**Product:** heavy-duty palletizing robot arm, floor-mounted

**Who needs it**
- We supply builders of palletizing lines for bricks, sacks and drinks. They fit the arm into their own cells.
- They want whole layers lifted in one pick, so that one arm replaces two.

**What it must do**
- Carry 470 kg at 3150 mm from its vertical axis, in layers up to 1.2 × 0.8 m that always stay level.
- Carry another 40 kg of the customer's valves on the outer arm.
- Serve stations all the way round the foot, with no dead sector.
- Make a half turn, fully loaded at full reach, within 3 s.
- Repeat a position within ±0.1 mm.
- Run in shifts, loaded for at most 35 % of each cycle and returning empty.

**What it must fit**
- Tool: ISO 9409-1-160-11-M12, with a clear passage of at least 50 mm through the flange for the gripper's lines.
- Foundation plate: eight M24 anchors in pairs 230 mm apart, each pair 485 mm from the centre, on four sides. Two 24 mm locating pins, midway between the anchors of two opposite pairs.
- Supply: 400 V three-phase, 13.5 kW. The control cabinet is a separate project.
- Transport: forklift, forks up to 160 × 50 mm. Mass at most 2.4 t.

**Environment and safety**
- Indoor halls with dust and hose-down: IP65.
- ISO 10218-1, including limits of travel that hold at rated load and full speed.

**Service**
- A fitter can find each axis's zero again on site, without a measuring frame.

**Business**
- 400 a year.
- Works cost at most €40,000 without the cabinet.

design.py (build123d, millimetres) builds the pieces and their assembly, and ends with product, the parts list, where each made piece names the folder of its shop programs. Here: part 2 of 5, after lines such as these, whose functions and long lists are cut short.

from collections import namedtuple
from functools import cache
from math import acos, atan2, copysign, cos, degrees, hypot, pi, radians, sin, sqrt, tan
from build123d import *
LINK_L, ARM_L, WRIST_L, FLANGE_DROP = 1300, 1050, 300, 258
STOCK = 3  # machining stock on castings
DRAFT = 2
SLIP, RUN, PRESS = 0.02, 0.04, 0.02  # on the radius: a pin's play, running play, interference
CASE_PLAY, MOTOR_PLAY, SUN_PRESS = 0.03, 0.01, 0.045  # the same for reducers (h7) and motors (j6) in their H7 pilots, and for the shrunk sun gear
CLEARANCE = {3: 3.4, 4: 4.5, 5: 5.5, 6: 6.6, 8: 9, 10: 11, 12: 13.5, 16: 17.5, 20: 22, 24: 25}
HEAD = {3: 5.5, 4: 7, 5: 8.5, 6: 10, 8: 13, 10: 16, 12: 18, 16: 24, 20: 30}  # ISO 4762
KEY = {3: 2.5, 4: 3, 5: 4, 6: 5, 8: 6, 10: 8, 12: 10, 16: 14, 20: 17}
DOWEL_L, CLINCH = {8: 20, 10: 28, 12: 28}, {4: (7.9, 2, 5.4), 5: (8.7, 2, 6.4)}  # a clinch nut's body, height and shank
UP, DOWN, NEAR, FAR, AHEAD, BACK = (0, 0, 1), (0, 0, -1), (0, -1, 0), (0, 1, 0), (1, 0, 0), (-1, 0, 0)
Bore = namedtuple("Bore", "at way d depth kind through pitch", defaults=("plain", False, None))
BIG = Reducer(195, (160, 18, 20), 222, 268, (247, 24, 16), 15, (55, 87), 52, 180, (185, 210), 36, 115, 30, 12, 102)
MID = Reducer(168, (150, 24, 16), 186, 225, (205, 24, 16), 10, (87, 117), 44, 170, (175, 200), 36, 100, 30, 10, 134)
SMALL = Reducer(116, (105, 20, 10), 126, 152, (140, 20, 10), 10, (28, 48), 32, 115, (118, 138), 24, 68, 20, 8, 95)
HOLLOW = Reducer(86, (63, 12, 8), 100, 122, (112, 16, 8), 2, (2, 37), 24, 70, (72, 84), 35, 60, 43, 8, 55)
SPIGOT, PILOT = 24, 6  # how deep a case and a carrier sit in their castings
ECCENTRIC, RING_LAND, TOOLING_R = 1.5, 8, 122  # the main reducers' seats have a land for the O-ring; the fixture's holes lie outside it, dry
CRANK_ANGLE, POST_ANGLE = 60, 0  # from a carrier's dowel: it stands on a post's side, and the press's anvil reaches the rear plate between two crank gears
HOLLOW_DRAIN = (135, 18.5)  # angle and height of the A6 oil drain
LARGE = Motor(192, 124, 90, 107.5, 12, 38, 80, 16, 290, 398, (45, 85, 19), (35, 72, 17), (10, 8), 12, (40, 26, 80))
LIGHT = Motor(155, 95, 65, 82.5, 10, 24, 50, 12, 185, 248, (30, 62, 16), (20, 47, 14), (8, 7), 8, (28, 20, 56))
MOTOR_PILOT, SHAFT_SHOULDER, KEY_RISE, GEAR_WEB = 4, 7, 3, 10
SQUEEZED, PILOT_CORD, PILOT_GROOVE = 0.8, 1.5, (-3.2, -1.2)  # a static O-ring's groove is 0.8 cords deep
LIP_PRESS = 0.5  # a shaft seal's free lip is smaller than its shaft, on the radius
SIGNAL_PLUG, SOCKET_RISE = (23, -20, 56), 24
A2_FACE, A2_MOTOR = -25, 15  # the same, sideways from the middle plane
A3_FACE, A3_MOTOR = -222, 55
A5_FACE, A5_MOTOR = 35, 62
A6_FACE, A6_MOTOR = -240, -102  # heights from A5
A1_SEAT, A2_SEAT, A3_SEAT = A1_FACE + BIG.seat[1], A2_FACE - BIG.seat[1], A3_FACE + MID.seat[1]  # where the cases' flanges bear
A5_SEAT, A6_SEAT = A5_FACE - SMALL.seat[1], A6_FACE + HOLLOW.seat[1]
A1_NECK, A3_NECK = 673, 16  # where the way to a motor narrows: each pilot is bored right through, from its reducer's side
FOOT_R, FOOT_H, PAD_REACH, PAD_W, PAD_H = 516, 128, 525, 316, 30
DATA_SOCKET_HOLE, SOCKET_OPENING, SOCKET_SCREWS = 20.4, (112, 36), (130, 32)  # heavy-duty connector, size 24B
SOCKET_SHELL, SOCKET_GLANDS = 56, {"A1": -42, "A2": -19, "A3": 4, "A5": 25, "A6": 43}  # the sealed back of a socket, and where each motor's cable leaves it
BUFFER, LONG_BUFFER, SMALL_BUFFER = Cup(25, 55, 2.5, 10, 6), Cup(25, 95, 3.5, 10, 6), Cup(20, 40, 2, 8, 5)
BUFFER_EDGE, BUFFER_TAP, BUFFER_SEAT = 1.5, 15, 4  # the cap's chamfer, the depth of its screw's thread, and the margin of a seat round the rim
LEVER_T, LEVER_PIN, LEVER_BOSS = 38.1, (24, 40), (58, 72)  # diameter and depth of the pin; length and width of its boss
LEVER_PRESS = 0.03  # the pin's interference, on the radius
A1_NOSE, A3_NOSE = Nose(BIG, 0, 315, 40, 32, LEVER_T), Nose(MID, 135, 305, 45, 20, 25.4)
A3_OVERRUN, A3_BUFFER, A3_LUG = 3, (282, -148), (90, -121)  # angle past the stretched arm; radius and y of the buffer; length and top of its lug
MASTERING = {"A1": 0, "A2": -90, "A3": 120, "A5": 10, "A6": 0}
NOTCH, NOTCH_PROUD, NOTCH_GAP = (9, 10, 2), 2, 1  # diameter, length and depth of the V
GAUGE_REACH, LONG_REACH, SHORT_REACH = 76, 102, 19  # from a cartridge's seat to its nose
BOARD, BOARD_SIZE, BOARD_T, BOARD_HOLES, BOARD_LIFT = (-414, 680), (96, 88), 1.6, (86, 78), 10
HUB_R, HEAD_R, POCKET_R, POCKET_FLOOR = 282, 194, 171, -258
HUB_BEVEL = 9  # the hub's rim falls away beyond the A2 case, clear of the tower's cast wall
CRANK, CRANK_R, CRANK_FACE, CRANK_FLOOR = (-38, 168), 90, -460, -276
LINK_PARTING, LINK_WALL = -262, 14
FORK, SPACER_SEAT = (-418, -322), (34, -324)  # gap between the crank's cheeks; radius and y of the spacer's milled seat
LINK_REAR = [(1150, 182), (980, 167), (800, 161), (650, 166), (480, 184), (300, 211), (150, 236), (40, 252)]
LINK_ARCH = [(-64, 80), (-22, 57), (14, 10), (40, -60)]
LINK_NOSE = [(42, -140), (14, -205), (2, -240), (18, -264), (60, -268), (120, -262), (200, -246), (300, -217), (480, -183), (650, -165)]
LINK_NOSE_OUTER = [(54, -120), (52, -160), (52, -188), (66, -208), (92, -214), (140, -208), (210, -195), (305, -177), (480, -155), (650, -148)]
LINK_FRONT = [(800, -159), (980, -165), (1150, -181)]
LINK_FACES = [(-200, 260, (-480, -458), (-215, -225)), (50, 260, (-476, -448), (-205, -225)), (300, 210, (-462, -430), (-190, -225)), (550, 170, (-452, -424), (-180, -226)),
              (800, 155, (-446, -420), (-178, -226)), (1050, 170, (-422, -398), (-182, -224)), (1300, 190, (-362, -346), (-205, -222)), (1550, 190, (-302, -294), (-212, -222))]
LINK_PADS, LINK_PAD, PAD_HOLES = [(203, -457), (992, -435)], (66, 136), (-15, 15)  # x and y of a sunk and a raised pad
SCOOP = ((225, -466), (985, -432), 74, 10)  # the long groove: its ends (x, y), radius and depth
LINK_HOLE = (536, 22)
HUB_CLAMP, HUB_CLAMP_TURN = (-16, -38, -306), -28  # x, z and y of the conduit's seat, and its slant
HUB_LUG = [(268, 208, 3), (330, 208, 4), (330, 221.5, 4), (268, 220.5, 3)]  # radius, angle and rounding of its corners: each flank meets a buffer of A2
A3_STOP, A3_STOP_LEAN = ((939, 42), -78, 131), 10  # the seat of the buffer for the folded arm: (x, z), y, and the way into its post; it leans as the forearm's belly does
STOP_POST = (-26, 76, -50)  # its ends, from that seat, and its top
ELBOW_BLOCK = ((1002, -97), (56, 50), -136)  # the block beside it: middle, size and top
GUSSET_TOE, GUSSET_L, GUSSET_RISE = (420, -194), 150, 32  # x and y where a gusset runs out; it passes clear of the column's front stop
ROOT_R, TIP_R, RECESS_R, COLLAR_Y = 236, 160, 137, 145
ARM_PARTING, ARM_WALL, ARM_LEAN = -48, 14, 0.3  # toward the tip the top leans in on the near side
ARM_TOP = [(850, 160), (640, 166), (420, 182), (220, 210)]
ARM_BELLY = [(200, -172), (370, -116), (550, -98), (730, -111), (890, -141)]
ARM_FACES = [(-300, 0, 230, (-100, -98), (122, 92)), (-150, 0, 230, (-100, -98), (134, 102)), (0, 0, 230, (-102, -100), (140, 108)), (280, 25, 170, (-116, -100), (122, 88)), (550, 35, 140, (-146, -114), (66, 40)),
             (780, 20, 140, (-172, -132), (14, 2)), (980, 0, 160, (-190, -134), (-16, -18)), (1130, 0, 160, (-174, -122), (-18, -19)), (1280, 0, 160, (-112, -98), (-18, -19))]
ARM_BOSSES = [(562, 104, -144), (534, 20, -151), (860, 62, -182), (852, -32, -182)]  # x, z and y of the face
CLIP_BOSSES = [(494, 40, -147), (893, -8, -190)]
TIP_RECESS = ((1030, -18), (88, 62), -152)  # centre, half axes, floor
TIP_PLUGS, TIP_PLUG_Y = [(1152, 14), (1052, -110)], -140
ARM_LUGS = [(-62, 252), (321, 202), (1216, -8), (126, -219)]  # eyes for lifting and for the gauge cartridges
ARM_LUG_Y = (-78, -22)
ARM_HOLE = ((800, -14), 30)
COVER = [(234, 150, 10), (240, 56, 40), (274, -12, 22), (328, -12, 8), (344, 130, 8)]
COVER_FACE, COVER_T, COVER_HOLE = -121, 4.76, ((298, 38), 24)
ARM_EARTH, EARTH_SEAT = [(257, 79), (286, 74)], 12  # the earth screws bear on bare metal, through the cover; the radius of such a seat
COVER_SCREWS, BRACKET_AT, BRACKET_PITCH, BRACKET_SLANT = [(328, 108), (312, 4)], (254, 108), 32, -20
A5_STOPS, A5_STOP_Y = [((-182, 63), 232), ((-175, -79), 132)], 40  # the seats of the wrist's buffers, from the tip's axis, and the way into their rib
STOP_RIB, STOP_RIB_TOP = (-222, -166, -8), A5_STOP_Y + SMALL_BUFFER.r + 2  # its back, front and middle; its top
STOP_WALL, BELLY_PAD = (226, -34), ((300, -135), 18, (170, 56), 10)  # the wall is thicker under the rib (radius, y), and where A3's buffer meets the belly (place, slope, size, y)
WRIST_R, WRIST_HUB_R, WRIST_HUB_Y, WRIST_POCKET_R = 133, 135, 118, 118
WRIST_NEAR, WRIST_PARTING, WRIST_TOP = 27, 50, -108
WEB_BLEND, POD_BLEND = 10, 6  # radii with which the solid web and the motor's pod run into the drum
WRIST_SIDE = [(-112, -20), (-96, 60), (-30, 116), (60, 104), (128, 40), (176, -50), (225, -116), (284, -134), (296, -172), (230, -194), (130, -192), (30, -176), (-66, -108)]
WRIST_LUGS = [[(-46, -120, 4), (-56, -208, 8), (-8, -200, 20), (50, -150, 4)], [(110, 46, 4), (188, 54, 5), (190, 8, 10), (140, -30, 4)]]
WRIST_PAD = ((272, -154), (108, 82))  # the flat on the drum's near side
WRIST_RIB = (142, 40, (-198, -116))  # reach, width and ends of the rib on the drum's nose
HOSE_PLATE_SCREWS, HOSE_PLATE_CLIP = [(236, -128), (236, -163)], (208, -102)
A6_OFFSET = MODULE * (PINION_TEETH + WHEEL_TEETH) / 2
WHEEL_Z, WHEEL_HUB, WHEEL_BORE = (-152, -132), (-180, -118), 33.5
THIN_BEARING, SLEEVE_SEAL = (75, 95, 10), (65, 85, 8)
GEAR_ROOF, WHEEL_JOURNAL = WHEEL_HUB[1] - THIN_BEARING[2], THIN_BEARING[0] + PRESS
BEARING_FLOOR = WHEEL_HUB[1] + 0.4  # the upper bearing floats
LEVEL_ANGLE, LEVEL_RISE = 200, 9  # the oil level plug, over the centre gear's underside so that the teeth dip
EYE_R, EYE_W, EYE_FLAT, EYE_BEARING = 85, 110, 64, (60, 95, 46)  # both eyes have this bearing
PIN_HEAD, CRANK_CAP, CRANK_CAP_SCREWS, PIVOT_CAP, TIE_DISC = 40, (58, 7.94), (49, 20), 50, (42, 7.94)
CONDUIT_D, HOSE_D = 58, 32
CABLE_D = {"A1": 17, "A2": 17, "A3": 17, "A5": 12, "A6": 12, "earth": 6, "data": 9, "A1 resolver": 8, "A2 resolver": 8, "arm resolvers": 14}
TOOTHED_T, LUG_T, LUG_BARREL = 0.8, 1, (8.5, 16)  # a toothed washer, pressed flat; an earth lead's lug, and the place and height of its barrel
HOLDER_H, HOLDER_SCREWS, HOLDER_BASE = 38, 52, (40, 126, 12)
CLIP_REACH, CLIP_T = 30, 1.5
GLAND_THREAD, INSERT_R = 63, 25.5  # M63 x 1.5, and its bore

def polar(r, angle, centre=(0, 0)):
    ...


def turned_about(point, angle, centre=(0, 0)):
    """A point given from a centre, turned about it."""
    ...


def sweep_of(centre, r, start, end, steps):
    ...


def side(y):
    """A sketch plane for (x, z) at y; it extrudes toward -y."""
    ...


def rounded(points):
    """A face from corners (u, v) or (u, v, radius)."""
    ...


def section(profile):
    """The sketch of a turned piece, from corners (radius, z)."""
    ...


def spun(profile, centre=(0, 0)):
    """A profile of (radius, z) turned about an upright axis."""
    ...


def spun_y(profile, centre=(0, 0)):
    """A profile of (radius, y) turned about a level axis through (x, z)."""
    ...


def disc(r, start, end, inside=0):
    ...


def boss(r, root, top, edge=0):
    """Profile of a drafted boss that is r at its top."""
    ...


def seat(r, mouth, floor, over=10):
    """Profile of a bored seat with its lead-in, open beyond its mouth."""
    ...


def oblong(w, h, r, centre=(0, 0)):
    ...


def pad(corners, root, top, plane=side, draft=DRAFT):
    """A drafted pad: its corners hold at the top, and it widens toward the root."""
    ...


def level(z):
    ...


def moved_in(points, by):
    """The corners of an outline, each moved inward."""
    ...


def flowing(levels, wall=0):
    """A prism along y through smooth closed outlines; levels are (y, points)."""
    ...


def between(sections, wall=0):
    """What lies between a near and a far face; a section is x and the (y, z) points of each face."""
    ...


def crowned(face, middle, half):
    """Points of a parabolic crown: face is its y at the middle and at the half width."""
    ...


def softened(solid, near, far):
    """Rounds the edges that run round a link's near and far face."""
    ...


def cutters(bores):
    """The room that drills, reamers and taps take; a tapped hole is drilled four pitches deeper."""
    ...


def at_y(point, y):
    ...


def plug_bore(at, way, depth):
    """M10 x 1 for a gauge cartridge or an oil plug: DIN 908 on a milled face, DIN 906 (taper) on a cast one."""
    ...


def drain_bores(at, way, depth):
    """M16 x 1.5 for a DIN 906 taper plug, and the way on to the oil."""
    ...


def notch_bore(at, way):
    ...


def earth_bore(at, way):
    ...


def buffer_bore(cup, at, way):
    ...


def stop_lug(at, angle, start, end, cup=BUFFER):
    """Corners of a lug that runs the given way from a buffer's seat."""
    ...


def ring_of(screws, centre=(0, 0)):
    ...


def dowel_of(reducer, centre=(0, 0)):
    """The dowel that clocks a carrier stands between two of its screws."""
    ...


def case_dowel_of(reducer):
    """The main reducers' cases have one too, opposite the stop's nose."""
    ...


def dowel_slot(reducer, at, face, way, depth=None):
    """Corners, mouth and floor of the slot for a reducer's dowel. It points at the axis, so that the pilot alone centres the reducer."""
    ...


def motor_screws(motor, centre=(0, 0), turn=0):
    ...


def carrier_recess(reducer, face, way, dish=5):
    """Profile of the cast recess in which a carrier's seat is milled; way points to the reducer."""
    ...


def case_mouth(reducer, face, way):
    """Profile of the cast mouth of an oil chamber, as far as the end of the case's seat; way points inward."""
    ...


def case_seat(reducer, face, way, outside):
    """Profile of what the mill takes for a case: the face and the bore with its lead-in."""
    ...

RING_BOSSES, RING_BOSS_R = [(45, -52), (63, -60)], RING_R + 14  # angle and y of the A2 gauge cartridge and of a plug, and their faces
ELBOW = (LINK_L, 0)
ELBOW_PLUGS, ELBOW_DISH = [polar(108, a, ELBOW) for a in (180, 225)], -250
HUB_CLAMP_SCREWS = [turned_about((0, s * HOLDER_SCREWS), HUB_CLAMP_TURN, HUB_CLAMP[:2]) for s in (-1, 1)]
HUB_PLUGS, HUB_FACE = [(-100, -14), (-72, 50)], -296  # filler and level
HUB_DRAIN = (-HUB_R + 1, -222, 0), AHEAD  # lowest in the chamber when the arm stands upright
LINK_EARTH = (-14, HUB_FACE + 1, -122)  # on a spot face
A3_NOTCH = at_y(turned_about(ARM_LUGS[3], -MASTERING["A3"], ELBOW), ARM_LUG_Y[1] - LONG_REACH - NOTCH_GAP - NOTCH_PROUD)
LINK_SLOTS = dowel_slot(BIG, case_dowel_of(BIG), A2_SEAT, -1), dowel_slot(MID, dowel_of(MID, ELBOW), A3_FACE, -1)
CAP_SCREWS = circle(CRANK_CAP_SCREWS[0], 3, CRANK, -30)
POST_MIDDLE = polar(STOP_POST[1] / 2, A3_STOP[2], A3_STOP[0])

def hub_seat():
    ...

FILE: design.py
def stretched_stop():
    """The seat of the buffer that A3's nose meets beyond the stretched arm, and the angle at which it faces away from the nose."""
    nose, turn = A3_NOSE, A3_NOSE.angle + A3_OVERRUN
    slope = (nose.root - nose.tip) / (nose.reach - nose.reducer.flange)
    flank, angle = turned_about((A3_BUFFER[0], nose.tip + slope * (nose.reach - A3_BUFFER[0])), turn, ELBOW), turn + 90 - degrees(atan2(slope, 1))
    return polar(BUFFER.height, angle, flank), angle


def stretched_stop_lug():
    at, angle = stretched_stop()
    return polar(A3_LUG[0] / 2, angle, at)


def stretched_stop_face():
    """The buffer stands square on its lug's drafted face."""
    (at, angle), lean = stretched_stop(), radians(DRAFT)
    return at_y(polar((A3_BUFFER[1] - A3_LUG[1]) * tan(lean), angle, at), A3_BUFFER[1]), at_y(polar(-cos(lean), angle), sin(lean))


def folded_stop_face():
    """The seat of the buffer that the forearm's belly meets, and the way it points."""
    (at, y, angle), lean = A3_STOP, radians(A3_STOP_LEAN)
    return at_y(at, y), at_y(polar(-cos(lean), angle), sin(lean))


def stop_post():
    at, way = folded_stop_face()
    return pad(stop_lug(A3_STOP[0], A3_STOP[2], *STOP_POST[:2]), -216, STOP_POST[2]).split(Plane(at, z_dir=-Vector(*way)))


def link_faces(wall=0):
    return between([(x, crowned(near, 0, half), crowned(far, 0, half)) for x, half, near, far in LINK_FACES], wall)


def link_body(wall=0):
    upper = LINK_FRONT + sweep_of(ELBOW, HEAD_R, -90, 90, 8) + LINK_REAR + sweep_of(CRANK, CRANK_R, 100, 225, 5) + LINK_ARCH
    outline = upper + LINK_NOSE
    levels = [(-500, moved_in(outline, 9)[:len(upper)] + LINK_NOSE_OUTER), (LINK_PARTING, outline), (-160, moved_in(outline, 5))]
    body = (flowing(levels, wall) & link_faces(wall)).solid()
    return body if wall else softened(body, 16, 20)


def hub():
    return spun_y([(0, HUB_FACE), (130, HUB_FACE, 500), (HUB_R - 2, -280, 14), (HUB_R, LINK_PARTING), (HUB_R - 4, A2_SEAT - HUB_BEVEL), (HUB_R - 4 - HUB_BEVEL - STOCK, A2_SEAT + STOCK), (0, A2_SEAT + STOCK)])


def scoop(wall=0):
    """The spindle that leaves the long groove in the outer face."""
    (x0, y0), (x1, y1), r, depth = SCOOP
    length, end = hypot(x1 - x0, y1 - y0), r + wall - depth - 5
    profile = Wire([Edge.make_three_point_arc((end, 0, 0), (r + wall, 0, length / 2), (end, 0, length)), *Wire.make_polygon([(end, 0, length), (0, 0, length), (0, 0, 0), (end, 0, 0)], False).edges()])
    return Plane((x0, y0 - r + depth - 2, 0), UP, (x1 - x0, y1 - y0, 0)).location * Solid.revolve(Face(profile), 360, Axis.Z)

@cache
def link_skin():
    (low, low_y), (high, high_y), (stop, angle) = *LINK_PADS, stretched_stop()
    with BuildPart() as skin:
        add(link_body())
        add(hub())
        add(scoop(), mode=Mode.SUBTRACT)
        add(pad(oblong(*LINK_PAD, 8, (low, 0)), -490, low_y, draft=8), mode=Mode.SUBTRACT)
        add(pad(oblong(*LINK_PAD, 8, (high, 0)), -405, high_y, draft=8))
        add(pad(oblong(256, 58, 6, (422, -98)), -420, -470, draft=0) & link_faces(-2.5))
        # the elbow: pocket, stepped dish, and room for the A3 reducer
        floor = POCKET_FLOOR - STOCK
        add(spun_y([(0, -480), (POCKET_R + 7, -480), (POCKET_R, floor, 4), (132, floor), (126, ELBOW_DISH), (88, ELBOW_DISH), (82, ELBOW_DISH + 6), (36, ELBOW_DISH + 6), (32, ELBOW_DISH + 8), (0, ELBOW_DISH + 8)], ELBOW), mode=Mode.SUBTRACT)
        add(spun_y([(0, A3_FACE + PILOT), (MID.body + 14, A3_FACE + PILOT, 6), (MID.body + 18, -150), (0, -150)], ELBOW), mode=Mode.SUBTRACT)
        add(spun_y(boss(MID.carrier + 14, -240, A3_FACE + PILOT), ELBOW))
        add(spun_y(carrier_recess(MID, A3_FACE, 1, 2), ELBOW), mode=Mode.SUBTRACT)
        # stop lugs at the shoulder and under the elbow, the boss of A3's notch, and two gussets
        add(pad([(*polar(r, a), corner) for r, a, corner in HUB_LUG], LINK_PARTING, -120, draft=1))
        add(stop_post())
        add(pad(oblong(*ELBOW_BLOCK[1], 10, ELBOW_BLOCK[0]), -215, ELBOW_BLOCK[2], draft=5))
        add(pad(stop_lug(stop, angle, 0, A3_LUG[0]), -232, A3_LUG[1]))
        add(spun_y(boss(13, -190, A3_NOTCH[1], 2), A3_NOTCH[::2]))
        add([pad(oblong(GUSSET_L, 14, 0, (GUSSET_TOE[0] - GUSSET_L / 2, z)), -215, -150).split(Plane((*GUSSET_TOE, 0), z_dir=(-GUSSET_RISE, -GUSSET_L, 0))) for z in (-68, 68)])
        add(pad(hub_seat(), -285, HUB_CLAMP[2]))
    return skin.part


@cache
def link_room():
    """The hollow of the arm, open under the arch, between the crank's cheeks and into the elbow's pocket."""
    with BuildPart() as room:
        add(link_body(LINK_WALL))
        add(spun_y(disc(CRANK_R - 8, -500, FORK[0]), CRANK), mode=Mode.SUBTRACT)
        add(pad(oblong(-270 - FORK[0], 500, 16, ((FORK[0] - 270) / 2, 68)), -160, 112, Plane.YZ.offset, 0))
        add([hub(), spun_y(boss(68, -250, FORK[1], 6), CRANK), spun_y(disc(POCKET_R + 22, -480, -150), ELBOW), scoop(LINK_WALL - 2)], mode=Mode.SUBTRACT)
        add(spun_y(disc(MID.body + 32, A3_FACE - 10, -150), ELBOW), mode=Mode.SUBTRACT)
        add([pad(oblong(LINK_PAD[0] + 20, LINK_PAD[1] + 20, 16, (x, 0)), -490, y + 24, draft=0) for x, y in LINK_PADS], mode=Mode.SUBTRACT)
        add(pad(hub_seat(), -285, HUB_CLAMP[2]), mode=Mode.SUBTRACT)
        add([spun_y(boss(SPACER_SEAT[0], -300, SPACER_SEAT[1] - STOCK), CRANK), spun_y(boss(100, -170, -222, 10), POST_MIDDLE), spun_y(boss(62, -170, -238, 10), stretched_stop_lug())], mode=Mode.SUBTRACT)
        add(pad(oblong(96, 124, 30, (-326, 4)), LINK_L - 230, LINK_L - 140, Plane.YZ.offset, 0))
        add(spun_y(disc(LINK_HOLE[1], -220, -140), (LINK_HOLE[0], 0)))
    return room.part


def hub_chamber():
    """The oil chamber of A2."""
    with BuildPart() as chamber:
        add(spun_y(case_mouth(BIG, A2_SEAT, -1) + [(226, -164, 8), (260, -184, 14), (260, -260, 24), (120, -274, 300), (0, -274)]))
        add(spun_y(boss(50, -300, -252, 10), CRANK), mode=Mode.SUBTRACT)
    return chamber.part


def crank_room():
    """The cored holes for the crank pin."""
    head, pin, floor = PIN_HEAD - STOCK, EYE_BEARING[0] / 2 - STOCK, CRANK_FLOOR - STOCK
    return spun_y([(0, -490), (CRANK_CAP[0] - STOCK, -490), (CRANK_CAP[0] - STOCK, CRANK_FACE - STOCK), (head, CRANK_FACE - STOCK), (head, FORK[0] + 5), (pin, FORK[0] + 5), (pin, floor), (0, floor)], CRANK)


@cache
def link_casting():
    with BuildPart() as casting:
        add(link_skin())
        add([link_room(), hub_chamber(), crank_room()], mode=Mode.SUBTRACT)
    return casting.part


def link_bores():
    return [*[Bore(at_y(p, A2_SEAT), NEAR, 16, 32, "tap") for p in ring_of(BIG.outer)],
            Bore(*HUB_DRAIN, 16, 22, "tap", True, 1.5), earth_bore(LINK_EARTH, FAR), notch_bore(A3_NOTCH, NEAR),
            *[Bore(at_y(p, A3_FACE), NEAR, CLEARANCE[16], A3_FACE - POCKET_FLOOR, through=True) for p in ring_of(MID.inner, ELBOW)],
            *[plug_bore(at_y(p, ELBOW_DISH), FAR, 27) for p in ELBOW_PLUGS],
            *[Bore(at_y(p, HUB_CLAMP[2]), FAR, 6, 16, "tap") for p in HUB_CLAMP_SCREWS],
            *[plug_bore(at_y(p, HUB_FACE), FAR, 23) for p in HUB_PLUGS],
            *[Bore(at_y(p, CRANK_FACE), FAR, 8, 16, "tap") for p in CAP_SCREWS],
            *[Bore((x, y, z), FAR, 8, 12, "tap") for x, y in LINK_PADS for z in PAD_HOLES],
            *[buffer_bore(BUFFER, at, tuple(-v for v in way)) for at, way in (folded_stop_face(), stretched_stop_face())]]


def make_link_arm():
    with BuildPart() as link:
        add(link_casting())
        add(spun_y(case_seat(BIG, A2_SEAT, -1, HUB_R)), mode=Mode.SUBTRACT)
        add(spun_y(seat(MID.carrier, A3_FACE + PILOT, A3_FACE), ELBOW), mode=Mode.SUBTRACT)
        add(spun_y(disc(MID.inner[0] + 14, POCKET_FLOOR - 8, POCKET_FLOOR), ELBOW), mode=Mode.SUBTRACT)
        add([spun_y(disc(CRANK_CAP[0] + 1, -490, CRANK_FACE), CRANK), spun_y(seat(PIN_HEAD, CRANK_FACE, FORK[0] + 2), CRANK)], mode=Mode.SUBTRACT)
        # no chamfer mill reaches the inner seat's mouth, so the pin's nose leads it in
        add([spun_y(disc(SPACER_SEAT[0] + 2, SPACER_SEAT[1] - 8, SPACER_SEAT[1]), CRANK), spun_y(disc(EYE_BEARING[0] / 2, SPACER_SEAT[1] - 1, CRANK_FLOOR), CRANK)], mode=Mode.SUBTRACT)
        add(spun_y(disc(EARTH_SEAT, HUB_FACE - 1, LINK_EARTH[1]), LINK_EARTH[::2]), mode=Mode.SUBTRACT)
        add([pad(*slot, draft=0) for slot in LINK_SLOTS] + cutters(link_bores()), mode=Mode.SUBTRACT)
    return link.part


# ================================================================ forearm
TIP = (ARM_L, 0)
BRACKET_SCREWS = [BRACKET_AT, polar(BRACKET_PITCH, BRACKET_SLANT, BRACKET_AT)]
COVER_MILLED = [(*p, c[2] + 2) for p, c in zip(moved_in(COVER, -2), COVER)]
A3_MOTOR_TURN = -20  # the motor's sockets point forward and down
ROOT_DRAINS = [((0, -66, s * (ROOT_R - 2)), (0, 0, -s)) for s in (-1, 1)]  # A3's drain and filler, lowest and highest when the forearm lies level
TIP_PLUG_SEAT = 14


def arm_body(wall=0):
    outline = sweep_of(TIP, TIP_R, -90, 90, 8) + ARM_TOP + sweep_of((0, 0), ROOT_R, 84, 284, 10) + ARM_BELLY
    leaning = [(x, z - ARM_LEAN * max(z, 0) * min(max(x - 400, 0) / 450, 1)) for x, z in moved_in(outline, 30)]
    levels = [(-220, leaning), (ARM_PARTING, outline), (160, moved_in(outline, 26))]
    faces = [(x, crowned(near, middle, half), crowned(far, middle, half)) for x, middle, half, near, far in ARM_FACES]
    body = (flowing(levels, wall) & between(faces, wall)).solid()
    return body if wall else softened(body, 30, 20)


def a5_stop_face(end):
    """Where a buffer of A5 stands on the tip's stop rib, and the way it points."""
    (x, z), angle = A5_STOPS[end]
    return (ARM_L + x, A5_STOP_Y, z), at_y(polar(-1, angle), 0)


def stop_rib():
    """Its corners: each end is the seat of a buffer."""
    (back, front, middle), half = STOP_RIB, SMALL_BUFFER.r + BUFFER_SEAT
    upper, lower = ([(*polar(half, angle + s * 90, (ARM_L + x, z)), 3) for s in (1, -1)] for (x, z), angle in A5_STOPS)
    return [*upper, (ARM_L + back, middle + 60, 30), (ARM_L + back, middle - 60, 30), *lower, (ARM_L + front, middle, 100)]


def tip_recess(grow=0):
    centre, (a, b), floor = TIP_RECESS
    return Solid.make_loft([side(y) * Pos(*centre) * Rot(0, 0, 8) * Wire([Edge.make_ellipse(a + grow + more, b + grow + more)]) for y, more in ((floor + grow, 0), (-215, 9))], True)


@cache
def arm_skin():
    with BuildPart() as skin:
        add(arm_body())
        add([spun_y(boss(MID.flange + 1, -70, A3_SEAT - STOCK)), spun_y(boss(SMALL.flange + 1, -40, A5_SEAT + STOCK), TIP)])
        add(spun_y([(0, 100), (RECESS_R + 30, 100), (RECESS_R + 20, COLLAR_Y, 5), (0, COLLAR_Y)]))
        add(spun_y(boss(RECESS_R, 170, A3_MOTOR + STOCK, 4)), mode=Mode.SUBTRACT)
        add(tip_recess(), mode=Mode.SUBTRACT)
        add([spun_y(boss(19, -200, TIP_PLUG_Y - STOCK), p) for p in TIP_PLUGS], mode=Mode.SUBTRACT)
        add([pad(oblong(30, 30, 6, (x, z)), y_top + 22, y_top, draft=8) for x, z, y_top in ARM_BOSSES + CLIP_BOSSES])
        add(pad(COVER, -90, COVER_FACE - STOCK))
        add(Plane((-ROOT_R, ARM_PARTING, 0), z_dir=BACK).location * spun([(0, -6), (26, -6), (20, 0.5), (0, 0.5)]))  # the gate's pad
        for x, z in ARM_LUGS:
            inward = degrees(atan2(-z, (ARM_L if x > ARM_L else 0 if x < ROOT_R else x) - x))
            corners = [(*polar(26, inward + 138, (x, z)), 12), (*polar(26, inward - 138, (x, z)), 12), (*polar(66, inward - 34, (x, z)), 2), (*polar(66, inward + 34, (x, z)), 2)]
            add([pad(corners, ARM_PARTING, top) for top in ARM_LUG_Y])
        add(pad(stop_rib(), -20, STOP_RIB_TOP, draft=0))
    return skin.part


@cache
def arm_room():
    """The hollow between the two gear housings, with its core holes."""
    belly, slope, size, end = BELLY_PAD
    with BuildPart() as room:
        add(arm_body(ARM_WALL))
        add(spun_y([(0, -130), (238, -130), (236, -60), (206, -50, 14), (202, 12, 28), (RECESS_R + 16, 15, 10), (RECESS_R + 18, 170), (0, 170)]), mode=Mode.SUBTRACT)
        add(spun_y(disc(TIP_R - 2, -220, 20), TIP), mode=Mode.SUBTRACT)
        add([spun_y(boss(STOP_WALL[0], 20, STOP_WALL[1], 8), TIP), pad([(*turned_about(p, slope, belly), 12) for p in oblong(*size, 0)], -140, end)], mode=Mode.SUBTRACT)
        add([spun_y(boss(18, y - 5, y + 32, 8), (x, z)) for x, z, y in ARM_BOSSES + CLIP_BOSSES], mode=Mode.SUBTRACT)
        add([spun_y(disc(COVER_HOLE[1], -150, -70), COVER_HOLE[0]), spun_y(disc(ARM_HOLE[1], -30, 50), ARM_HOLE[0])])
    return room.part


def arm_chambers():
    """The oil chambers of A3 and A5."""
    pilot = LARGE.pilot - STOCK
    return [spun_y(case_mouth(MID, A3_SEAT, 1) + [(190, -46, 10), (180, -12, 14), (140, -8, 10), (128, A3_NECK - 1, 12), (pilot, A3_NECK, 8), (pilot, 170), (0, 170)]),
            spun_y(case_mouth(SMALL, A5_SEAT, -1) + [(132, -84, 20), (118, -120, 16), (0, -132)], TIP)]


@cache
def arm_casting():
    with BuildPart() as casting:
        add(arm_skin())
        add([arm_room(), *arm_chambers()], mode=Mode.SUBTRACT)
    return casting.part


def arm_bores():
    return [*[Bore(at_y(p, A3_SEAT), FAR, 16, 33, "tap") for p in ring_of(MID.outer)],
            *[Bore(at_y(p, A3_MOTOR), NEAR, 12, 26, "tap") for p in motor_screws(LARGE, turn=A3_MOTOR_TURN)],
            *[Bore(at_y(p, A5_SEAT), NEAR, 10, 23, "tap") for p in ring_of(SMALL.outer, TIP)],
            *[plug_bore(at_y(p, TIP_PLUG_Y), FAR, 30) for p in TIP_PLUGS],
            *[bore for drain in ROOT_DRAINS for bore in drain_bores(*drain, 48)], *[earth_bore(at_y(p, COVER_FACE), FAR) for p in ARM_EARTH],
            *[plug_bore(at_y(p, ARM_LUG_Y[0]), FAR, ARM_LUG_Y[1] - ARM_LUG_Y[0]) for p in ARM_LUGS],
            *[Bore((x, y, z), FAR, 10, 16, "tap") for x, z, y in ARM_BOSSES],
            *[Bore((x, y, z), FAR, 6, 15, "tap") for x, z, y in CLIP_BOSSES],
            *[Bore(at_y(p, COVER_FACE), FAR, 6, 13, "tap") for p in COVER_SCREWS + BRACKET_SCREWS],
            *[buffer_bore(SMALL_BUFFER, at, tuple(-v for v in way)) for at, way in map(a5_stop_face, (0, 1))]]


def make_forearm():
    with BuildPart() as arm:
        add(arm_casting())
        add([spun_y(case_seat(MID, A3_SEAT, 1, MID.flange + 3)), spun_y(case_seat(SMALL, A5_SEAT, -1, SMALL.flange + 3), TIP)], mode=Mode.SUBTRACT)
        add([spun_y(disc(LARGE.corner + 2, A3_MOTOR, A3_MOTOR + 8)), spun_y(seat(LARGE.pilot, A3_MOTOR, A3_NECK - 1))], mode=Mode.SUBTRACT)
        add([pad(COVER_MILLED, COVER_FACE, COVER_FACE - 8, draft=0), *[spun_y(disc(TIP_PLUG_SEAT, TIP_PLUG_Y - 8, TIP_PLUG_Y), p) for p in TIP_PLUGS]], mode=Mode.SUBTRACT)
        add(cutters(arm_bores()), mode=Mode.SUBTRACT)
    return arm.part


# ================================================================ wrist body
A6_AXIS, A6_MOTOR_AT = (WRIST_L, 0), (WRIST_L, A6_OFFSET)
WRIST_PLUGS = [polar(78, a, A6_AXIS) for a in (-45, -135)]
WRIST_HOLES = [(-26, -178), (150, 34), (150, -120)]  # through the web, for cable ties and the fixture
WRIST_SLOT = dowel_slot(SMALL, dowel_of(SMALL), A5_FACE, 1)
A5_NOTCH = at_y(turned_about((ARM_LUGS[2][0] - ARM_L, ARM_LUGS[2][1]), MASTERING["A5"]), ARM_LUG_Y[0] + LONG_REACH + NOTCH_GAP + NOTCH_PROUD)
A6_MOTOR_MILLED, WRIST_PAD_MILLED = oblong(170, 170, 10, (WRIST_L, A6_OFFSET + 2)), oblong(WRIST_PAD[1][0] + 4, WRIST_PAD[1][1] + 4, 10, WRIST_PAD[0])
PINION_ROOM, A5_MOTOR_TURN, WRIST_FILLER = 34, 60, (306, -160)  # A6's oil is pumped in at the last
WRIST_LEVEL = (*polar(WRIST_R - 2, LEVEL_ANGLE, A6_AXIS), WHEEL_Z[0] + LEVEL_RISE), (*polar(-1, LEVEL_ANGLE), 0)


@cache
def wrist_skin():
    bottom, top = A6_SEAT - STOCK, A6_MOTOR + STOCK
    with BuildPart() as skin:
        add(softened(flowing([(WRIST_NEAR, moved_in(WRIST_SIDE, 1)), (WRIST_PARTING, WRIST_SIDE), (WRIST_HUB_Y - 12, moved_in(WRIST_SIDE, 3))]), 6, 16))
        add(spun([(0, bottom), (WRIST_R, bottom), (WRIST_R - 3, WRIST_TOP, 8), (0, WRIST_TOP)], A6_AXIS))
        fillet(skin.edges(Select.NEW), WEB_BLEND)
        add(Solid.make_loft([(level(top - drop) * rounded(oblong(w, h, r, (WRIST_L, A6_OFFSET + y)))).outer_wire() for drop, w, h, r, y in
                             ((0, 164, 164, 34, 2), (30, 162, 162, 36, 2), (66, 140, 140, 44, -1), (97, 84, 98, 36, -12))]))
        fillet(skin.edges(Select.NEW), POD_BLEND)
        add([pad(corners, WRIST_PARTING, top) for corners in WRIST_LUGS for top in (A5_NOTCH[1], 74)])
        add(spun_y([(0, A5_FACE - PILOT), (WRIST_HUB_R + 1, A5_FACE - PILOT), (WRIST_HUB_R - 2, WRIST_HUB_Y, 7), (0, WRIST_HUB_Y)]))
        add(pad(oblong(*WRIST_PAD[1], 8, WRIST_PAD[0]), -70, -WRIST_R - STOCK))
        add(pad(oblong(24, WRIST_RIB[1], 8, (WRIST_L + WRIST_RIB[0] - 12, 0)), *WRIST_RIB[2], level))
        add(spun_y(boss(WRIST_POCKET_R, WRIST_HUB_Y + 20, A5_MOTOR + STOCK, 2)), mode=Mode.SUBTRACT)
        add(spun_y(disc(SMALL.carrier + 12, 0, A5_FACE - PILOT)), mode=Mode.SUBTRACT)
        add(spun_y(carrier_recess(SMALL, A5_FACE, -1, 1)), mode=Mode.SUBTRACT)
    return skin.part


def wrist_rooms():
    """The gear chamber of A6 and the way of the A5 input gear."""
    bearing, seal = THIN_BEARING[1] / 2 - STOCK, SLEEVE_SEAL[1] / 2 - STOCK
    return [spun(case_mouth(HOLLOW, A6_SEAT, 1) + [(104, GEAR_ROOF, 4), (bearing, GEAR_ROOF), (bearing, WHEEL_HUB[1] - STOCK), (seal, WHEEL_HUB[1] - STOCK), (seal, -90), (0, -90)], A6_AXIS),
            spun([(0, -176), (PINION_ROOM, -176, 10), (PINION_ROOM, -90), (0, -90)], A6_MOTOR_AT), spun_y(disc(LIGHT.pilot - STOCK, 0, WRIST_HUB_Y))]


@cache
def wrist_casting():
    with BuildPart() as casting:
        add(wrist_skin())
        add(wrist_rooms(), mode=Mode.SUBTRACT)
    return casting.part


def wrist_bores():
    return [*[Bore(at_y(p, A5_FACE), FAR, CLEARANCE[10], A5_MOTOR - A5_FACE, through=True) for p in ring_of(SMALL.inner)],
            *[Bore(at_y(p, A5_MOTOR), NEAR, 10, 15, "tap") for p in motor_screws(LIGHT, turn=A5_MOTOR_TURN)],
            *[Bore((*p, A6_SEAT), UP, 8, 18, "tap") for p in ring_of(HOLLOW.outer, A6_AXIS)],
            *[Bore((*p, A6_MOTOR), DOWN, 10, 15, "tap") for p in motor_screws(LIGHT, A6_MOTOR_AT)],
            *[plug_bore((*p, WRIST_TOP), DOWN, WRIST_TOP - GEAR_ROOF) for p in WRIST_PLUGS],
            *[Bore(at_y(p, WRIST_NEAR), FAR, 6.6, WRIST_HUB_Y - WRIST_NEAR - 10, through=True) for p in WRIST_HOLES],
            *[Bore(at_y(p, -WRIST_R), FAR, 6, 14, "tap") for p in HOSE_PLATE_SCREWS + [(284, -128), (305, -128), (284, -176)]],
            plug_bore(at_y(WRIST_FILLER, -WRIST_R), FAR, 30), plug_bore(*WRIST_LEVEL, 28), notch_bore(A5_NOTCH, FAR)]


def make_wrist_body():
    with BuildPart() as wrist:
        add(wrist_casting())
        add(spun_y(seat(SMALL.carrier, A5_FACE - PILOT, A5_FACE, 1)), mode=Mode.SUBTRACT)
        add([spun_y(disc(WRIST_POCKET_R - 3, A5_MOTOR, A5_MOTOR + 8)), spun_y(seat(LIGHT.pilot, A5_MOTOR, A5_FACE - 1))], mode=Mode.SUBTRACT)
        add(spun(case_seat(HOLLOW, A6_SEAT, 1, WRIST_R + 2), A6_AXIS), mode=Mode.SUBTRACT)
        add([spun(seat(THIN_BEARING[1] / 2, GEAR_ROOF, BEARING_FLOOR), A6_AXIS), spun(seat(SLEEVE_SEAL[1] / 2, WRIST_TOP, GEAR_ROOF), A6_AXIS)], mode=Mode.SUBTRACT)
        add(spun(disc(SLEEVE_SEAL[1] / 2 + 5, WRIST_TOP, A6_MOTOR + 8), A6_AXIS), mode=Mode.SUBTRACT)
        add([pad(A6_MOTOR_MILLED, A6_MOTOR, A6_MOTOR + 8, level, 0), spun(seat(LIGHT.pilot, A6_MOTOR, A6_MOTOR - 5), A6_MOTOR_AT)], mode=Mode.SUBTRACT)
        add(pad(WRIST_PAD_MILLED, -WRIST_R, -WRIST_R - 8, draft=0), mode=Mode.SUBTRACT)
        add([pad(*WRIST_SLOT, draft=0), *cutters(wrist_bores())], mode=Mode.SUBTRACT)
    return wrist.part


# ================================================================ standard parts
@cache
def make_cap_screw(d, length):
    """ISO 4762."""
    r, head = d / 2, HEAD[d] / 2
    with BuildPart() as screw:
        revolve(section([(0, -length), (r - 0.6, -length), (r, 0.6 - length), (r, 0), (head, 0), (head, 0.9 * d), (head - 0.1 * d, d), (0, d)]), Axis.Z)
        with BuildSketch(level(d)):
            RegularPolygon(KEY[d] / 2, 6, major_radius=False)
        extrude(amount=-0.55 * d, mode=Mode.SUBTRACT)
    return screw.part


@cache
def make_button_screw(d, length):
    """ISO 7380."""
    r, head, high = d / 2, {5: 4.75, 6: 5.25}[d], 0.55 * d
    with BuildPart() as screw:
        revolve(section([(0, -length), (r - 0.6, -length), (r, 0.6 - length), (r, 0), (head, 0), (head, 0.15 * high), (0.9 * head, 0.4 * high), (0.42 * head, high), (0, high)]), Axis.Z)
        with BuildSketch(level(high)):
            RegularPolygon(KEY[d - 1] / 2, 6, major_radius=False)
        extrude(amount=-0.6 * high, mode=Mode.SUBTRACT)
    return screw.part


def make_hexagon(flats, height, profile, mode=Mode.ADD):
    """A hexagon on z = 0, with a turned shank or bore."""
    with BuildPart() as part:
        with BuildSketch():
            RegularPolygon(flats / 2, 6, major_radius=False)
        extrude(amount=height)
        revolve(section(profile), Axis.Z, mode=mode)
    return part.part


def make_nut(d, flats, height):
    return make_hexagon(flats, height, disc(d / 2, 0, height), Mode.SUBTRACT)


def make_ring(inside, outside, height, edge=0):
    with BuildPart() as ring:
        revolve(section([(inside, 0, edge), (outside, 0, edge), (outside, height, edge), (inside, height, edge)]), Axis.Z)
    return ring.part


def make_turned(profile):
    with BuildPart() as part:
        revolve(section(profile), Axis.Z)
    return part.part


def make_dowel(d):
    """ISO 2338."""
    r, length, lead = d / 2, DOWEL_L[d], d / 10
    return make_turned([(0, 0), (r - lead, 0), (r, lead), (r, length - lead), (r - lead, length), (0, length)])


def make_o_ring(bore, cord):
    with BuildPart() as ring:
        Torus((bore + cord) / 2, cord / 2)
    return ring.part


def make_race(size, outer):
    bore, out, half = size[0] / 2, size[1] / 2, size[2] / 2
    rib, play = (out - bore) / 3, RUN if outer else 0
    land = out - rib + 0.5 if outer else bore + rib
    track = [(land, -half), (land, -half / 2 - play), (out - rib / 2 + play, -half / 2 - play), (out - rib / 2 + play, half / 2 + play), (land, half / 2 + play), (land, half)]
    edge = out if outer else bore
    return make_turned([(edge, half, 0.5), (edge, -half, 0.5), *track])

@cache
def make_oil_plug():
    """DIN 908 M10 x 1."""
    with BuildPart() as plug:
        revolve(section([(0, -8), (5, -8), (5, 0), (7, 0), (7, 3), (0, 3)]), Axis.Z)
        with BuildSketch(level(3)):
            RegularPolygon(2.5, 6, major_radius=False)
        extrude(amount=-5, mode=Mode.SUBTRACT)
    return plug.part


def make_taper_plug(d, length):
    """DIN 906, which seals in its thread; the taper is left out."""
    with BuildPart() as plug:
        revolve(section(disc(d / 2, 0, -length)), Axis.Z)
        with BuildSketch():
            RegularPolygon(d / 4, 6, major_radius=False)
        extrude(amount=-length / 2, mode=Mode.SUBTRACT)
    return plug.part


def make_fitting(flats, r, height, reach=0):
    """A valve, nipple or cartridge with a hexagon and a stub of M10 x 1; a cartridge's pin is guided in a nose, and drawn pushed in."""
    nose = [(0, -reach), (3.5, -reach), (4, 0.5 - reach), (4, -8)] if reach else [(0, -8)]
    return make_hexagon(flats, 8, [*nose, (5, -8), (5, 4), (0.6 * r, 4), (0.6 * r, height / 2), (r, height / 2), (r, height, r / 4), (0, height)])


def make_locating_pin():
    """Drawn down to the floor."""
    return make_turned([(0, 0), (12 - SLIP, 0), (12 - SLIP, PAD_H), (16, PAD_H), (16, PAD_H + 10, 2), (0, PAD_H + 10)])


def lever_pin_profile():
    """Pressed into the base; its head keeps the stop lever down, with play."""
    r, end, neck = LEVER_PIN[0] / 2, 1 - LEVER_PIN[1], LEVER_T + 0.5
    return [(0, end), (r - 1, end), (r + LEVER_PRESS, end + 3), (r + LEVER_PRESS, neck), (r + 5, neck), (r + 5, neck + 4), (r + 4, neck + 5), (0, neck + 5)]


def lever_pin_bores():
    """A thread to pull it by; it ends above the base, where the pin bends most."""
    return [Bore((0, 0, lever_pin_profile()[-1][1]), DOWN, 16, 20, "tap")]


def make_lever_pin():
    with BuildPart() as pin:
        revolve(section(lever_pin_profile()), Axis.Z)
        add(cutters(lever_pin_bores()), mode=Mode.SUBTRACT)
    return pin.part


def make_toothed_washer(d):
    """DIN 6798 A; its teeth are left out."""
    return make_ring(d / 2 + 0.2, {6: 5.5, 8: 7.5}[d], TOOTHED_T)


def make_earth_lug():
    """A ring terminal for M6, bent at a right angle."""
    (x, high), r = LUG_BARREL, 2.75
    with BuildPart() as lug:
        with BuildSketch():
            Circle(6)
            with Locations((x / 2, 0)):
                Rectangle(x, 2 * r)
            Circle(3.2, mode=Mode.SUBTRACT)
        extrude(amount=LUG_T)
        with BuildSketch():
            with Locations((x, 0)):
                Circle(r)
        extrude(amount=high)
    return lug.part


@cache
def make_conduit_holder():
    """A hinged holder for the corrugated conduit, which runs along x."""
    with BuildPart() as holder:
        extrude(rounded(oblong(*HOLDER_BASE[:2], 6)), HOLDER_BASE[2])
        extrude(Plane.YZ * rounded([(-HOLDER_H, 0), (HOLDER_H, 0), (HOLDER_H, 2 * HOLDER_H, 30), (-HOLDER_H, 2 * HOLDER_H, 30)]), HOLDER_BASE[0] / 2 - 2, both=True)
        with Locations((0, HOLDER_H, HOLDER_H + 4)):
            Box(24, 12, 14)
        with Locations((0, 0, HOLDER_H)):
            Cylinder(CONDUIT_D / 2 + 0.5, HOLDER_BASE[0], rotation=(0, 90, 0), mode=Mode.SUBTRACT)
        with Locations((0, -HOLDER_SCREWS), (0, HOLDER_SCREWS)):
            Cylinder(CLEARANCE[6] / 2, 2 * HOLDER_BASE[2], mode=Mode.SUBTRACT)
    return holder.part


def make_hose_clip():
    """A P-clip: the screw is at the origin and the hose runs along x."""
    r = HOSE_D / 2 + 0.5
    with BuildPart() as clip:
        with BuildSketch(Plane.YZ):
            with Locations((CLIP_REACH, r + CLIP_T)):
                Circle(r + CLIP_T)
            with Locations((-9, 0)):
                Rectangle(CLIP_REACH + 8, 2 * CLIP_T, align=Align.MIN)
            with Locations((CLIP_REACH, r + CLIP_T)):
                Circle(r, mode=Mode.SUBTRACT)
        extrude(amount=8, both=True)
        Cylinder(CLEARANCE[6] / 2, 4 * CLIP_T, mode=Mode.SUBTRACT)
    return clip.part


def make_band_clamp(r, housings=(0,)):
    """A worm-drive band about z."""
    with BuildPart() as band:
        revolve(section(disc(r + 0.8, -6, 6, r)), Axis.Z)
        with Locations(*[Rot(0, 0, a) * Pos(r + 5.4, 0) for a in housings]):
            Box(10, 22, 11)
    return band.part


def make_conduit_gland():
    r = GLAND_THREAD / 2
    return make_turned([(INSERT_R, -16), (r, -16), (r, 0), (r + 6, 0), (r + 6, 10), (r + 3, 12), (r + 3, 30, 2), (r - 2, 30), (r - 2, 4), (INSERT_R, 4)])


def make_motor_socket():
    """Feed-through housing, size 24B, with its insert; its back is shut, with a gland for each cable. Z points out of the panel."""
    with BuildPart() as socket:
        extrude(rounded(oblong(SOCKET_SCREWS[0] + 12, SOCKET_SCREWS[1] + 12, 4)), 4)
        extrude(level(4) * rounded(oblong(SOCKET_OPENING[0] + 6, SOCKET_OPENING[1] + 6, 4)), 24)
        extrude(rounded(oblong(SOCKET_OPENING[0] - 4, SOCKET_OPENING[1] - 4, 3)), 14 - SOCKET_SHELL)
        add([spun(disc(CABLE_D[axis] / 2 + 2.5, -SOCKET_SHELL, 0), (x, 0)) for axis, x in SOCKET_GLANDS.items()])
        extrude(level(28) * rounded(oblong(*SOCKET_OPENING, 3)), -14, mode=Mode.SUBTRACT)
        with GridLocations(*SOCKET_SCREWS, 2, 2):
            Cylinder(CLEARANCE[4] / 2, 8, mode=Mode.SUBTRACT)
    return socket.part


def make_data_socket():
    """With its sealed back shell and cable gland."""
    return make_turned([(0, -SOCKET_SHELL), (7.5, -SOCKET_SHELL), (7.5, 14 - SOCKET_SHELL), (9, 14 - SOCKET_SHELL), (9, -18), (10, -18), (10, 0), (15, 0), (15, 4), (11.5, 4), (11.5, 22), (9, 22), (9, 8), (0, 8)])


def make_clinch_nut(d):
    body, high, shank = CLINCH[d]
    return make_turned([(d / 2, -0.9), (shank / 2, -0.9), (shank / 2, 0), (body / 2, 0), (body / 2, high), (d / 2, high)])


def make_board_spacer():
    with BuildPart() as spacer:
        add(make_hexagon(5.5, BOARD_LIFT, disc(1.5, -6, 1)))
        revolve(section(disc(1.5, 3, BOARD_LIFT)), Axis.Z, mode=Mode.SUBTRACT)
    return spacer.part


# ================================================================ reducers, bought; their teeth are not drawn
def inside_of(r):
    """Width of a main bearing, radii of its seats in the case and on the carrier, and the height of the rear one."""
    width = round((r.back - r.plate) / 5)
    bore = (r.carrier + r.body) // 2
    return width, bore, bore - width, r.back - width - round(width / 4)


def cord_of(r):
    return 4 if r.body > 150 else 2.5


def case_notch():
    """Where the main reducer's case has the seat of A2's notch, and the way in."""
    (angle, y), turn = RING_BOSSES[0], MASTERING["A2"]
    return (*polar(RING_BOSS_R - GAUGE_REACH - NOTCH_GAP - NOTCH_PROUD, angle + turn), A2_FACE - y), (*polar(-1, angle + turn), 0)


def hollow_drain():
    """Just over the output seal."""
    return (*polar(HOLLOW.flange, HOLLOW_DRAIN[0]), HOLLOW_DRAIN[1]), (*polar(-1, HOLLOW_DRAIN[0]), 0)


def tapped_depth(d):
    return round(1.8 * d + 3)


@cache
def make_reducer_case(r):
    """The pin ring with its flange, spigot and O-ring groove."""
    width, bore, journal, rear = inside_of(r)
    out, ring, top, cord = r.body - CASE_PLAY, bore - 0.4 * width, rear + width, cord_of(r)
    groove = [r.seat[1] + SPIGOT / 2 + s * 0.66 * cord for s in (-1, 1)]
    front = [(out, r.case), (out, r.seat[0])] if r.case < r.seat[0] else []
    with BuildPart() as case:
        revolve(section([(bore, r.case), *front, (r.flange, r.seat[0], 1.5), (r.flange, r.seat[1]), (out, r.seat[1]), (out, groove[0]), (r.body - SQUEEZED * cord, groove[0]),
                         (r.body - SQUEEZED * cord, groove[1]), (out, groove[1]), (out, top - 1), (out - 1, top), (bore, top), (bore, rear), (ring, rear), (ring, r.plate + width), (bore, r.plate + width)]), Axis.Z)
        with Locations(*ring_of(r.outer)):
            Cylinder(CLEARANCE[r.outer[2]] / 2, 2 * r.seat[1], mode=Mode.SUBTRACT)
        if r is BIG:
            add(cutters([Bore((*case_dowel_of(r), r.seat[1]), DOWN, r.dowel, 16, "ream"), notch_bore(*case_notch())]), mode=Mode.SUBTRACT)
        if r is HOLLOW:
            add(cutters([plug_bore(*hollow_drain(), r.flange - bore + 1)]), mode=Mode.SUBTRACT)
    return case.part


@cache
def make_reducer_carrier(r):
    """Output plate with its O-ring groove, three posts and the rear plate."""
    width, bore, journal, rear = inside_of(r)
    out, shoulder, thread, cord = r.carrier - CASE_PLAY, journal + 0.3 * width, r.inner[2], cord_of(r)
    with BuildPart() as carrier:
        revolve(section([(r.hole, 0), (out - 1, 0), (out, 1), (out, r.plate - 1), (min(shoulder, out), r.plate), (journal, r.plate), (journal, r.plate + width), (r.hole, r.plate + width)]), Axis.Z)
        with BuildSketch(level(r.plate + width)):
            with PolarLocations(r.cranks, 3, POST_ANGLE):
                Circle(round(0.27 * r.cranks))
        extrude(amount=rear - r.plate - width)
        revolve(section([(r.hole, rear), (journal, rear), (journal, rear + width), (shoulder, rear + width), (shoulder, r.back), (r.hole, r.back)]), Axis.Z)
        with BuildSketch(level(r.plate)):
            with PolarLocations(r.cranks, 3, CRANK_ANGLE):
                Circle(round(0.16 * r.cranks))
        extrude(amount=r.back, mode=Mode.SUBTRACT)
        revolve(section(disc(r.ring + 0.66 * cord, 0, SQUEEZED * cord, r.ring - 0.66 * cord)), Axis.Z, mode=Mode.SUBTRACT)
        with Locations(*ring_of(r.inner)):
            Cylinder(thread / 2, 2 * tapped_depth(thread), mode=Mode.SUBTRACT)
        with Locations(dowel_of(r)):
            Cylinder(r.dowel / 2, 2 * DOWEL_L[r.dowel] - 8, mode=Mode.SUBTRACT)
        if r is HOLLOW:
            floor = r.back - THIN_BEARING[2]
            revolve(section([(0, floor - 1), (44, floor - 1), (44, floor), (THIN_BEARING[1] / 2, floor), (THIN_BEARING[1] / 2, r.back), (0, r.back)]), Axis.Z, mode=Mode.SUBTRACT)
    return carrier.part


def make_main_bearing(r):
    width, bore, journal, rear = inside_of(r)
    return make_ring(journal + SLIP, bore, width, 1)


def make_lip_seal(shaft, bore, width):
    """DIN 3760, with its lip drawn free."""
    with BuildPart() as seal:
        wall = (bore - shaft) / 4
        revolve(section([(shaft, 0), (bore, 0), (bore, width), (bore - wall, width), (bore - wall, width / 3), (shaft + wall, width / 3), (shaft + wall, 0.8 * width), (shaft - LIP_PRESS, 0.8 * width)]), Axis.Z)
    return seal.part


def make_output_seal(r):
    return make_lip_seal(r.carrier - CASE_PLAY, inside_of(r)[1], 10)


def disc_height(r):
    width, bore, journal, rear = inside_of(r)
    return (rear - r.plate - width - 3) / 2


@cache
def make_cycloid_disc(r):
    width, bore, journal, rear = inside_of(r)
    with BuildPart() as wheel:
        with BuildSketch():
            Circle(bore - 0.4 * width - ECCENTRIC - 0.5)
            Circle(r.hole + ECCENTRIC, mode=Mode.SUBTRACT)
            with PolarLocations(r.cranks, 3, CRANK_ANGLE):
                Circle(round(0.24 * r.cranks), mode=Mode.SUBTRACT)
            with PolarLocations(r.cranks, 3, POST_ANGLE):
                Circle(round(0.27 * r.cranks) + 2 * ECCENTRIC, mode=Mode.SUBTRACT)
        extrude(amount=disc_height(r))
    return wheel.part


def disc_places(r):
    low = r.plate + inside_of(r)[0] + 1
    return [Pos(ECCENTRIC, 0, low), Pos(-ECCENTRIC, 0, low + disc_height(r) + 1)]


@cache
def make_crankshaft(r):
    """A shaft with two eccentrics and its spur gear."""
    pin, gear = round(0.16 * r.cranks) - SLIP, r.cranks - r.sun - 0.5
    with BuildPart() as crank:
        revolve(section([(0, r.plate), (pin, r.plate), (pin, r.gears[0]), (gear, r.gears[0]), (gear, r.gears[1]), (0, r.gears[1])]), Axis.Z)
        with Locations(*disc_places(r)):
            Cylinder(round(0.24 * r.cranks) - SLIP, disc_height(r), align=(Align.CENTER, Align.CENTER, Align.MIN))
    return crank.part


def make_input_gear(r, m, reach):
    """A cup that is keyed on the motor's shaft and carries the sun gear; reach is from the motor's flange to its end."""
    bore, floor, teeth = m.shaft / 2 + SLIP, -m.shaft_l - 1, r.gears[1] - r.gears[0]
    web = floor - GEAR_WEB
    waist = [(r.sun, web), (0.7 * r.sun, web - 8), (0.7 * r.sun, teeth - reach + 8), (r.sun, teeth - reach)] if reach > 2 * m.shaft_l else []
    with BuildPart() as gear:
        revolve(section([(bore + 1, -SHAFT_SHOULDER), (r.sun, -SHAFT_SHOULDER), *waist, (r.sun, 1 - reach), (r.sun - 1, -reach), (HEAD[m.centre] / 2 + 1, -reach), (HEAD[m.centre] / 2 + 1, web),
                         (CLEARANCE[m.centre] / 2, web), (CLEARANCE[m.centre] / 2, floor), (bore, floor), (bore, -SHAFT_SHOULDER - 1)]), Axis.Z)
        with BuildSketch():
            with Locations((m.shaft / 2, 0)):
                Rectangle(2 * (KEY_RISE + 0.3), m.key[0])
        extrude(amount=floor, mode=Mode.SUBTRACT)
    return gear.part


def make_hollow_sun():
    """The hollow reducer's sun gear, shrunk on the centre gear's hub."""
    r, bore = HOLLOW, WHEEL_JOURNAL / 2 - SUN_PRESS
    with BuildPart() as sun:
        revolve(section([(bore, r.back), (40, r.back), (40, r.gears[0]), (r.sun, r.gears[0]), (r.sun, r.gears[1]), (bore + 0.5, r.gears[1]), (bore, r.gears[1] - 0.5)]), Axis.Z)
    return sun.part


# ================================================================ servomotors, bought
def motor_flat(m):
    """The body's corners are cut back to pass the screws."""
    return m.screws - HEAD[m.thread] / 2 - 2


def pilot_ring_bore(m):
    return 2 * (m.pilot - SQUEEZED * PILOT_CORD)


def motor_outline(m, z, inset=0):
    half = m.square / 2 - inset
    cut = (motor_flat(m) - inset) * sqrt(2) - half
    return level(z) * rounded([(*turned_about((half, s * cut), 90 * k), 6) for k in range(4) for s in (-1, 1)])


@cache
def make_motor_housing(m):
    """Oil-tight IEC flange, front shield and stator frame."""
    half, seat_r, wall, pilot = m.square / 2, m.front[1] / 2, 11 + m.front[2], m.pilot - MOTOR_PLAY
    with BuildPart() as housing:
        extrude(rounded(oblong(m.square, m.square, (half * sqrt(2) - m.corner) / (sqrt(2) - 1))), m.flange)
        extrude(motor_outline(m, m.flange), wall + 8 - m.flange, dir=UP)
        extrude(motor_outline(m, wall + 8, 1), m.body - wall - 8, dir=UP)
        revolve(section([(0, 0), (0, -MOTOR_PILOT), (pilot - 0.4, -MOTOR_PILOT), (pilot, 0.4 - MOTOR_PILOT), (pilot, 0)]), Axis.Z)
        revolve(section(disc(m.pilot, *PILOT_GROOVE, pilot_ring_bore(m) / 2)), Axis.Z, mode=Mode.SUBTRACT)
        revolve(section([(0, -MOTOR_PILOT), (seat_r - 5, -MOTOR_PILOT), (seat_r - 5, 8), (seat_r, 8), (seat_r, wall), (motor_flat(m) - 8, wall), (motor_flat(m) - 8, m.body), (0, m.body)]), Axis.Z, mode=Mode.SUBTRACT)
        with Locations(*motor_screws(m)):
            Cylinder(CLEARANCE[m.thread] / 2, 2 * m.flange, mode=Mode.SUBTRACT)
    return housing.part


def socket_of(m, plug):
    """Where a plug's nut bears on its angled socket; the plug points toward the flange."""
    return m.square / 2 + SOCKET_RISE, plug[1], m.body + (m.length - m.body) / 2 - 20


@cache
def make_motor_cover(m):
    """Rear shield and cap, with its screws, the plug over the shaft's end, and the power and the signal socket."""
    shield = m.body + m.rear[2] + 3
    with BuildPart() as cover:
        extrude(motor_outline(m, m.body), m.length - m.body, dir=UP)
        chamfer(cover.faces().sort_by(Axis.Z)[-1].edges(), 4)
        with Locations((0, 0, m.length)):
            Cylinder(0.3 * m.square, 4)
            Cylinder(0.08 * m.square, 16)
            with PolarLocations(motor_flat(m) - 12, 4, 45):
                Cylinder(4, 6)
        for plug in (m.power, SIGNAL_PLUG):
            x, y, z = socket_of(m, plug)
            with Locations((x - SOCKET_RISE / 2 - 2, y, z + 20)):
                Box(SOCKET_RISE + 4, plug[0] - 4, plug[0] - 4)
            add(spun([(0, z - 12), (plug[0] / 2, z - 12), (plug[0] / 2, z), (plug[0] / 2 + 2, z), (plug[0] / 2 + 2, z + 38, 8), (0, z + 38)], (x, y)))
        revolve(section([(0, m.body), (m.rear[1] / 2, m.body), (m.rear[1] / 2, shield - 3), (m.rear[1] / 2 - 5, shield - 3), (m.rear[1] / 2 - 5, shield), (motor_flat(m) - 8, shield),
                         (motor_flat(m) - 8, m.length - 5), (0, m.length - 5)]), Axis.Z, mode=Mode.SUBTRACT)
    return cover.part


def make_stator(m):
    """Laminations and end windings."""
    out, bore, low, high = motor_flat(m) - 8, round(0.56 * motor_flat(m)) + 1, m.front[2] + 16, m.body - 6
    with BuildPart() as stator:
        revolve(section([(bore + 4, low, 5), (out - 6, low, 5), (out - 6, low + 22), (out, low + 22), (out, high - 22), (out - 6, high - 22), (out - 6, high, 5), (bore + 4, high, 5),
                         (bore + 4, high - 22), (bore, high - 22), (bore, low + 22), (bore + 4, low + 22)]), Axis.Z)
    return stator.part


@cache
def make_rotor(m):
    """Shaft, magnet core and DIN 6885 key."""
    front, rear, core = m.front[0] / 2 - SLIP, m.rear[0] / 2 - SLIP, round(0.56 * motor_flat(m))
    low, high, end = 8 + m.front[2], m.body - 28, -m.shaft_l
    with BuildPart() as rotor:
        revolve(section([(m.centre / 2, end), (m.shaft / 2 - 1, end), (m.shaft / 2, end + 1), (m.shaft / 2, -SHAFT_SHOULDER), (front, -SHAFT_SHOULDER), (front, low), (front + 3, low), (front + 3, low + 30),
                         (core, low + 30), (core, high), (rear + 3, high), (rear + 3, m.body), (rear, m.body), (rear, m.length - 8), (0, m.length - 8), (0, end + 2.8 * m.centre), (m.centre / 2, end + 2.8 * m.centre)]), Axis.Z)
        with BuildSketch(Plane.YZ.offset(m.shaft / 2 - 2)):
            with Locations((0, (end - SHAFT_SHOULDER) / 2)):
                SlotOverall(m.shaft_l - 16, m.key[0] - 2 * SLIP, rotation=90)
        extrude(amount=KEY_RISE + 2)
    return rotor.part


def brake_height(m):
    return round(0.45 * (m.length - m.body - m.rear[2]))


def make_brake(m):
    return make_ring(m.rear[0] / 2 + 0.5, motor_flat(m) - 12, brake_height(m), 1)


def make_resolver(m):
    return make_ring(m.rear[0] / 2 + 0.3, m.rear[0] / 2 + 16, m.length - m.body - m.rear[2] - brake_height(m) - 8, 1)


def make_ball_bearing(size):
    return make_ring(size[0] / 2, size[1] / 2, size[2], 1)


def make_shaft_seal(m):
    return make_lip_seal(m.front[0] / 2 - SLIP, m.front[1] / 2 - 5, 8)


def make_plug(size):
    """A keyed round plug with its coupling nut."""
    r, length = size[0] / 2, size[2]
    with BuildPart() as plug:
        revolve(section([(r, 0), (r + 2.5, 0), (r + 2.5, -20, 1), (r, -21), (r, 12 - length), (r - 3, 10 - length), (r - 3, -length), (0, -length), (0, -13), (r, -13)]), Axis.Z)
    return plug.part
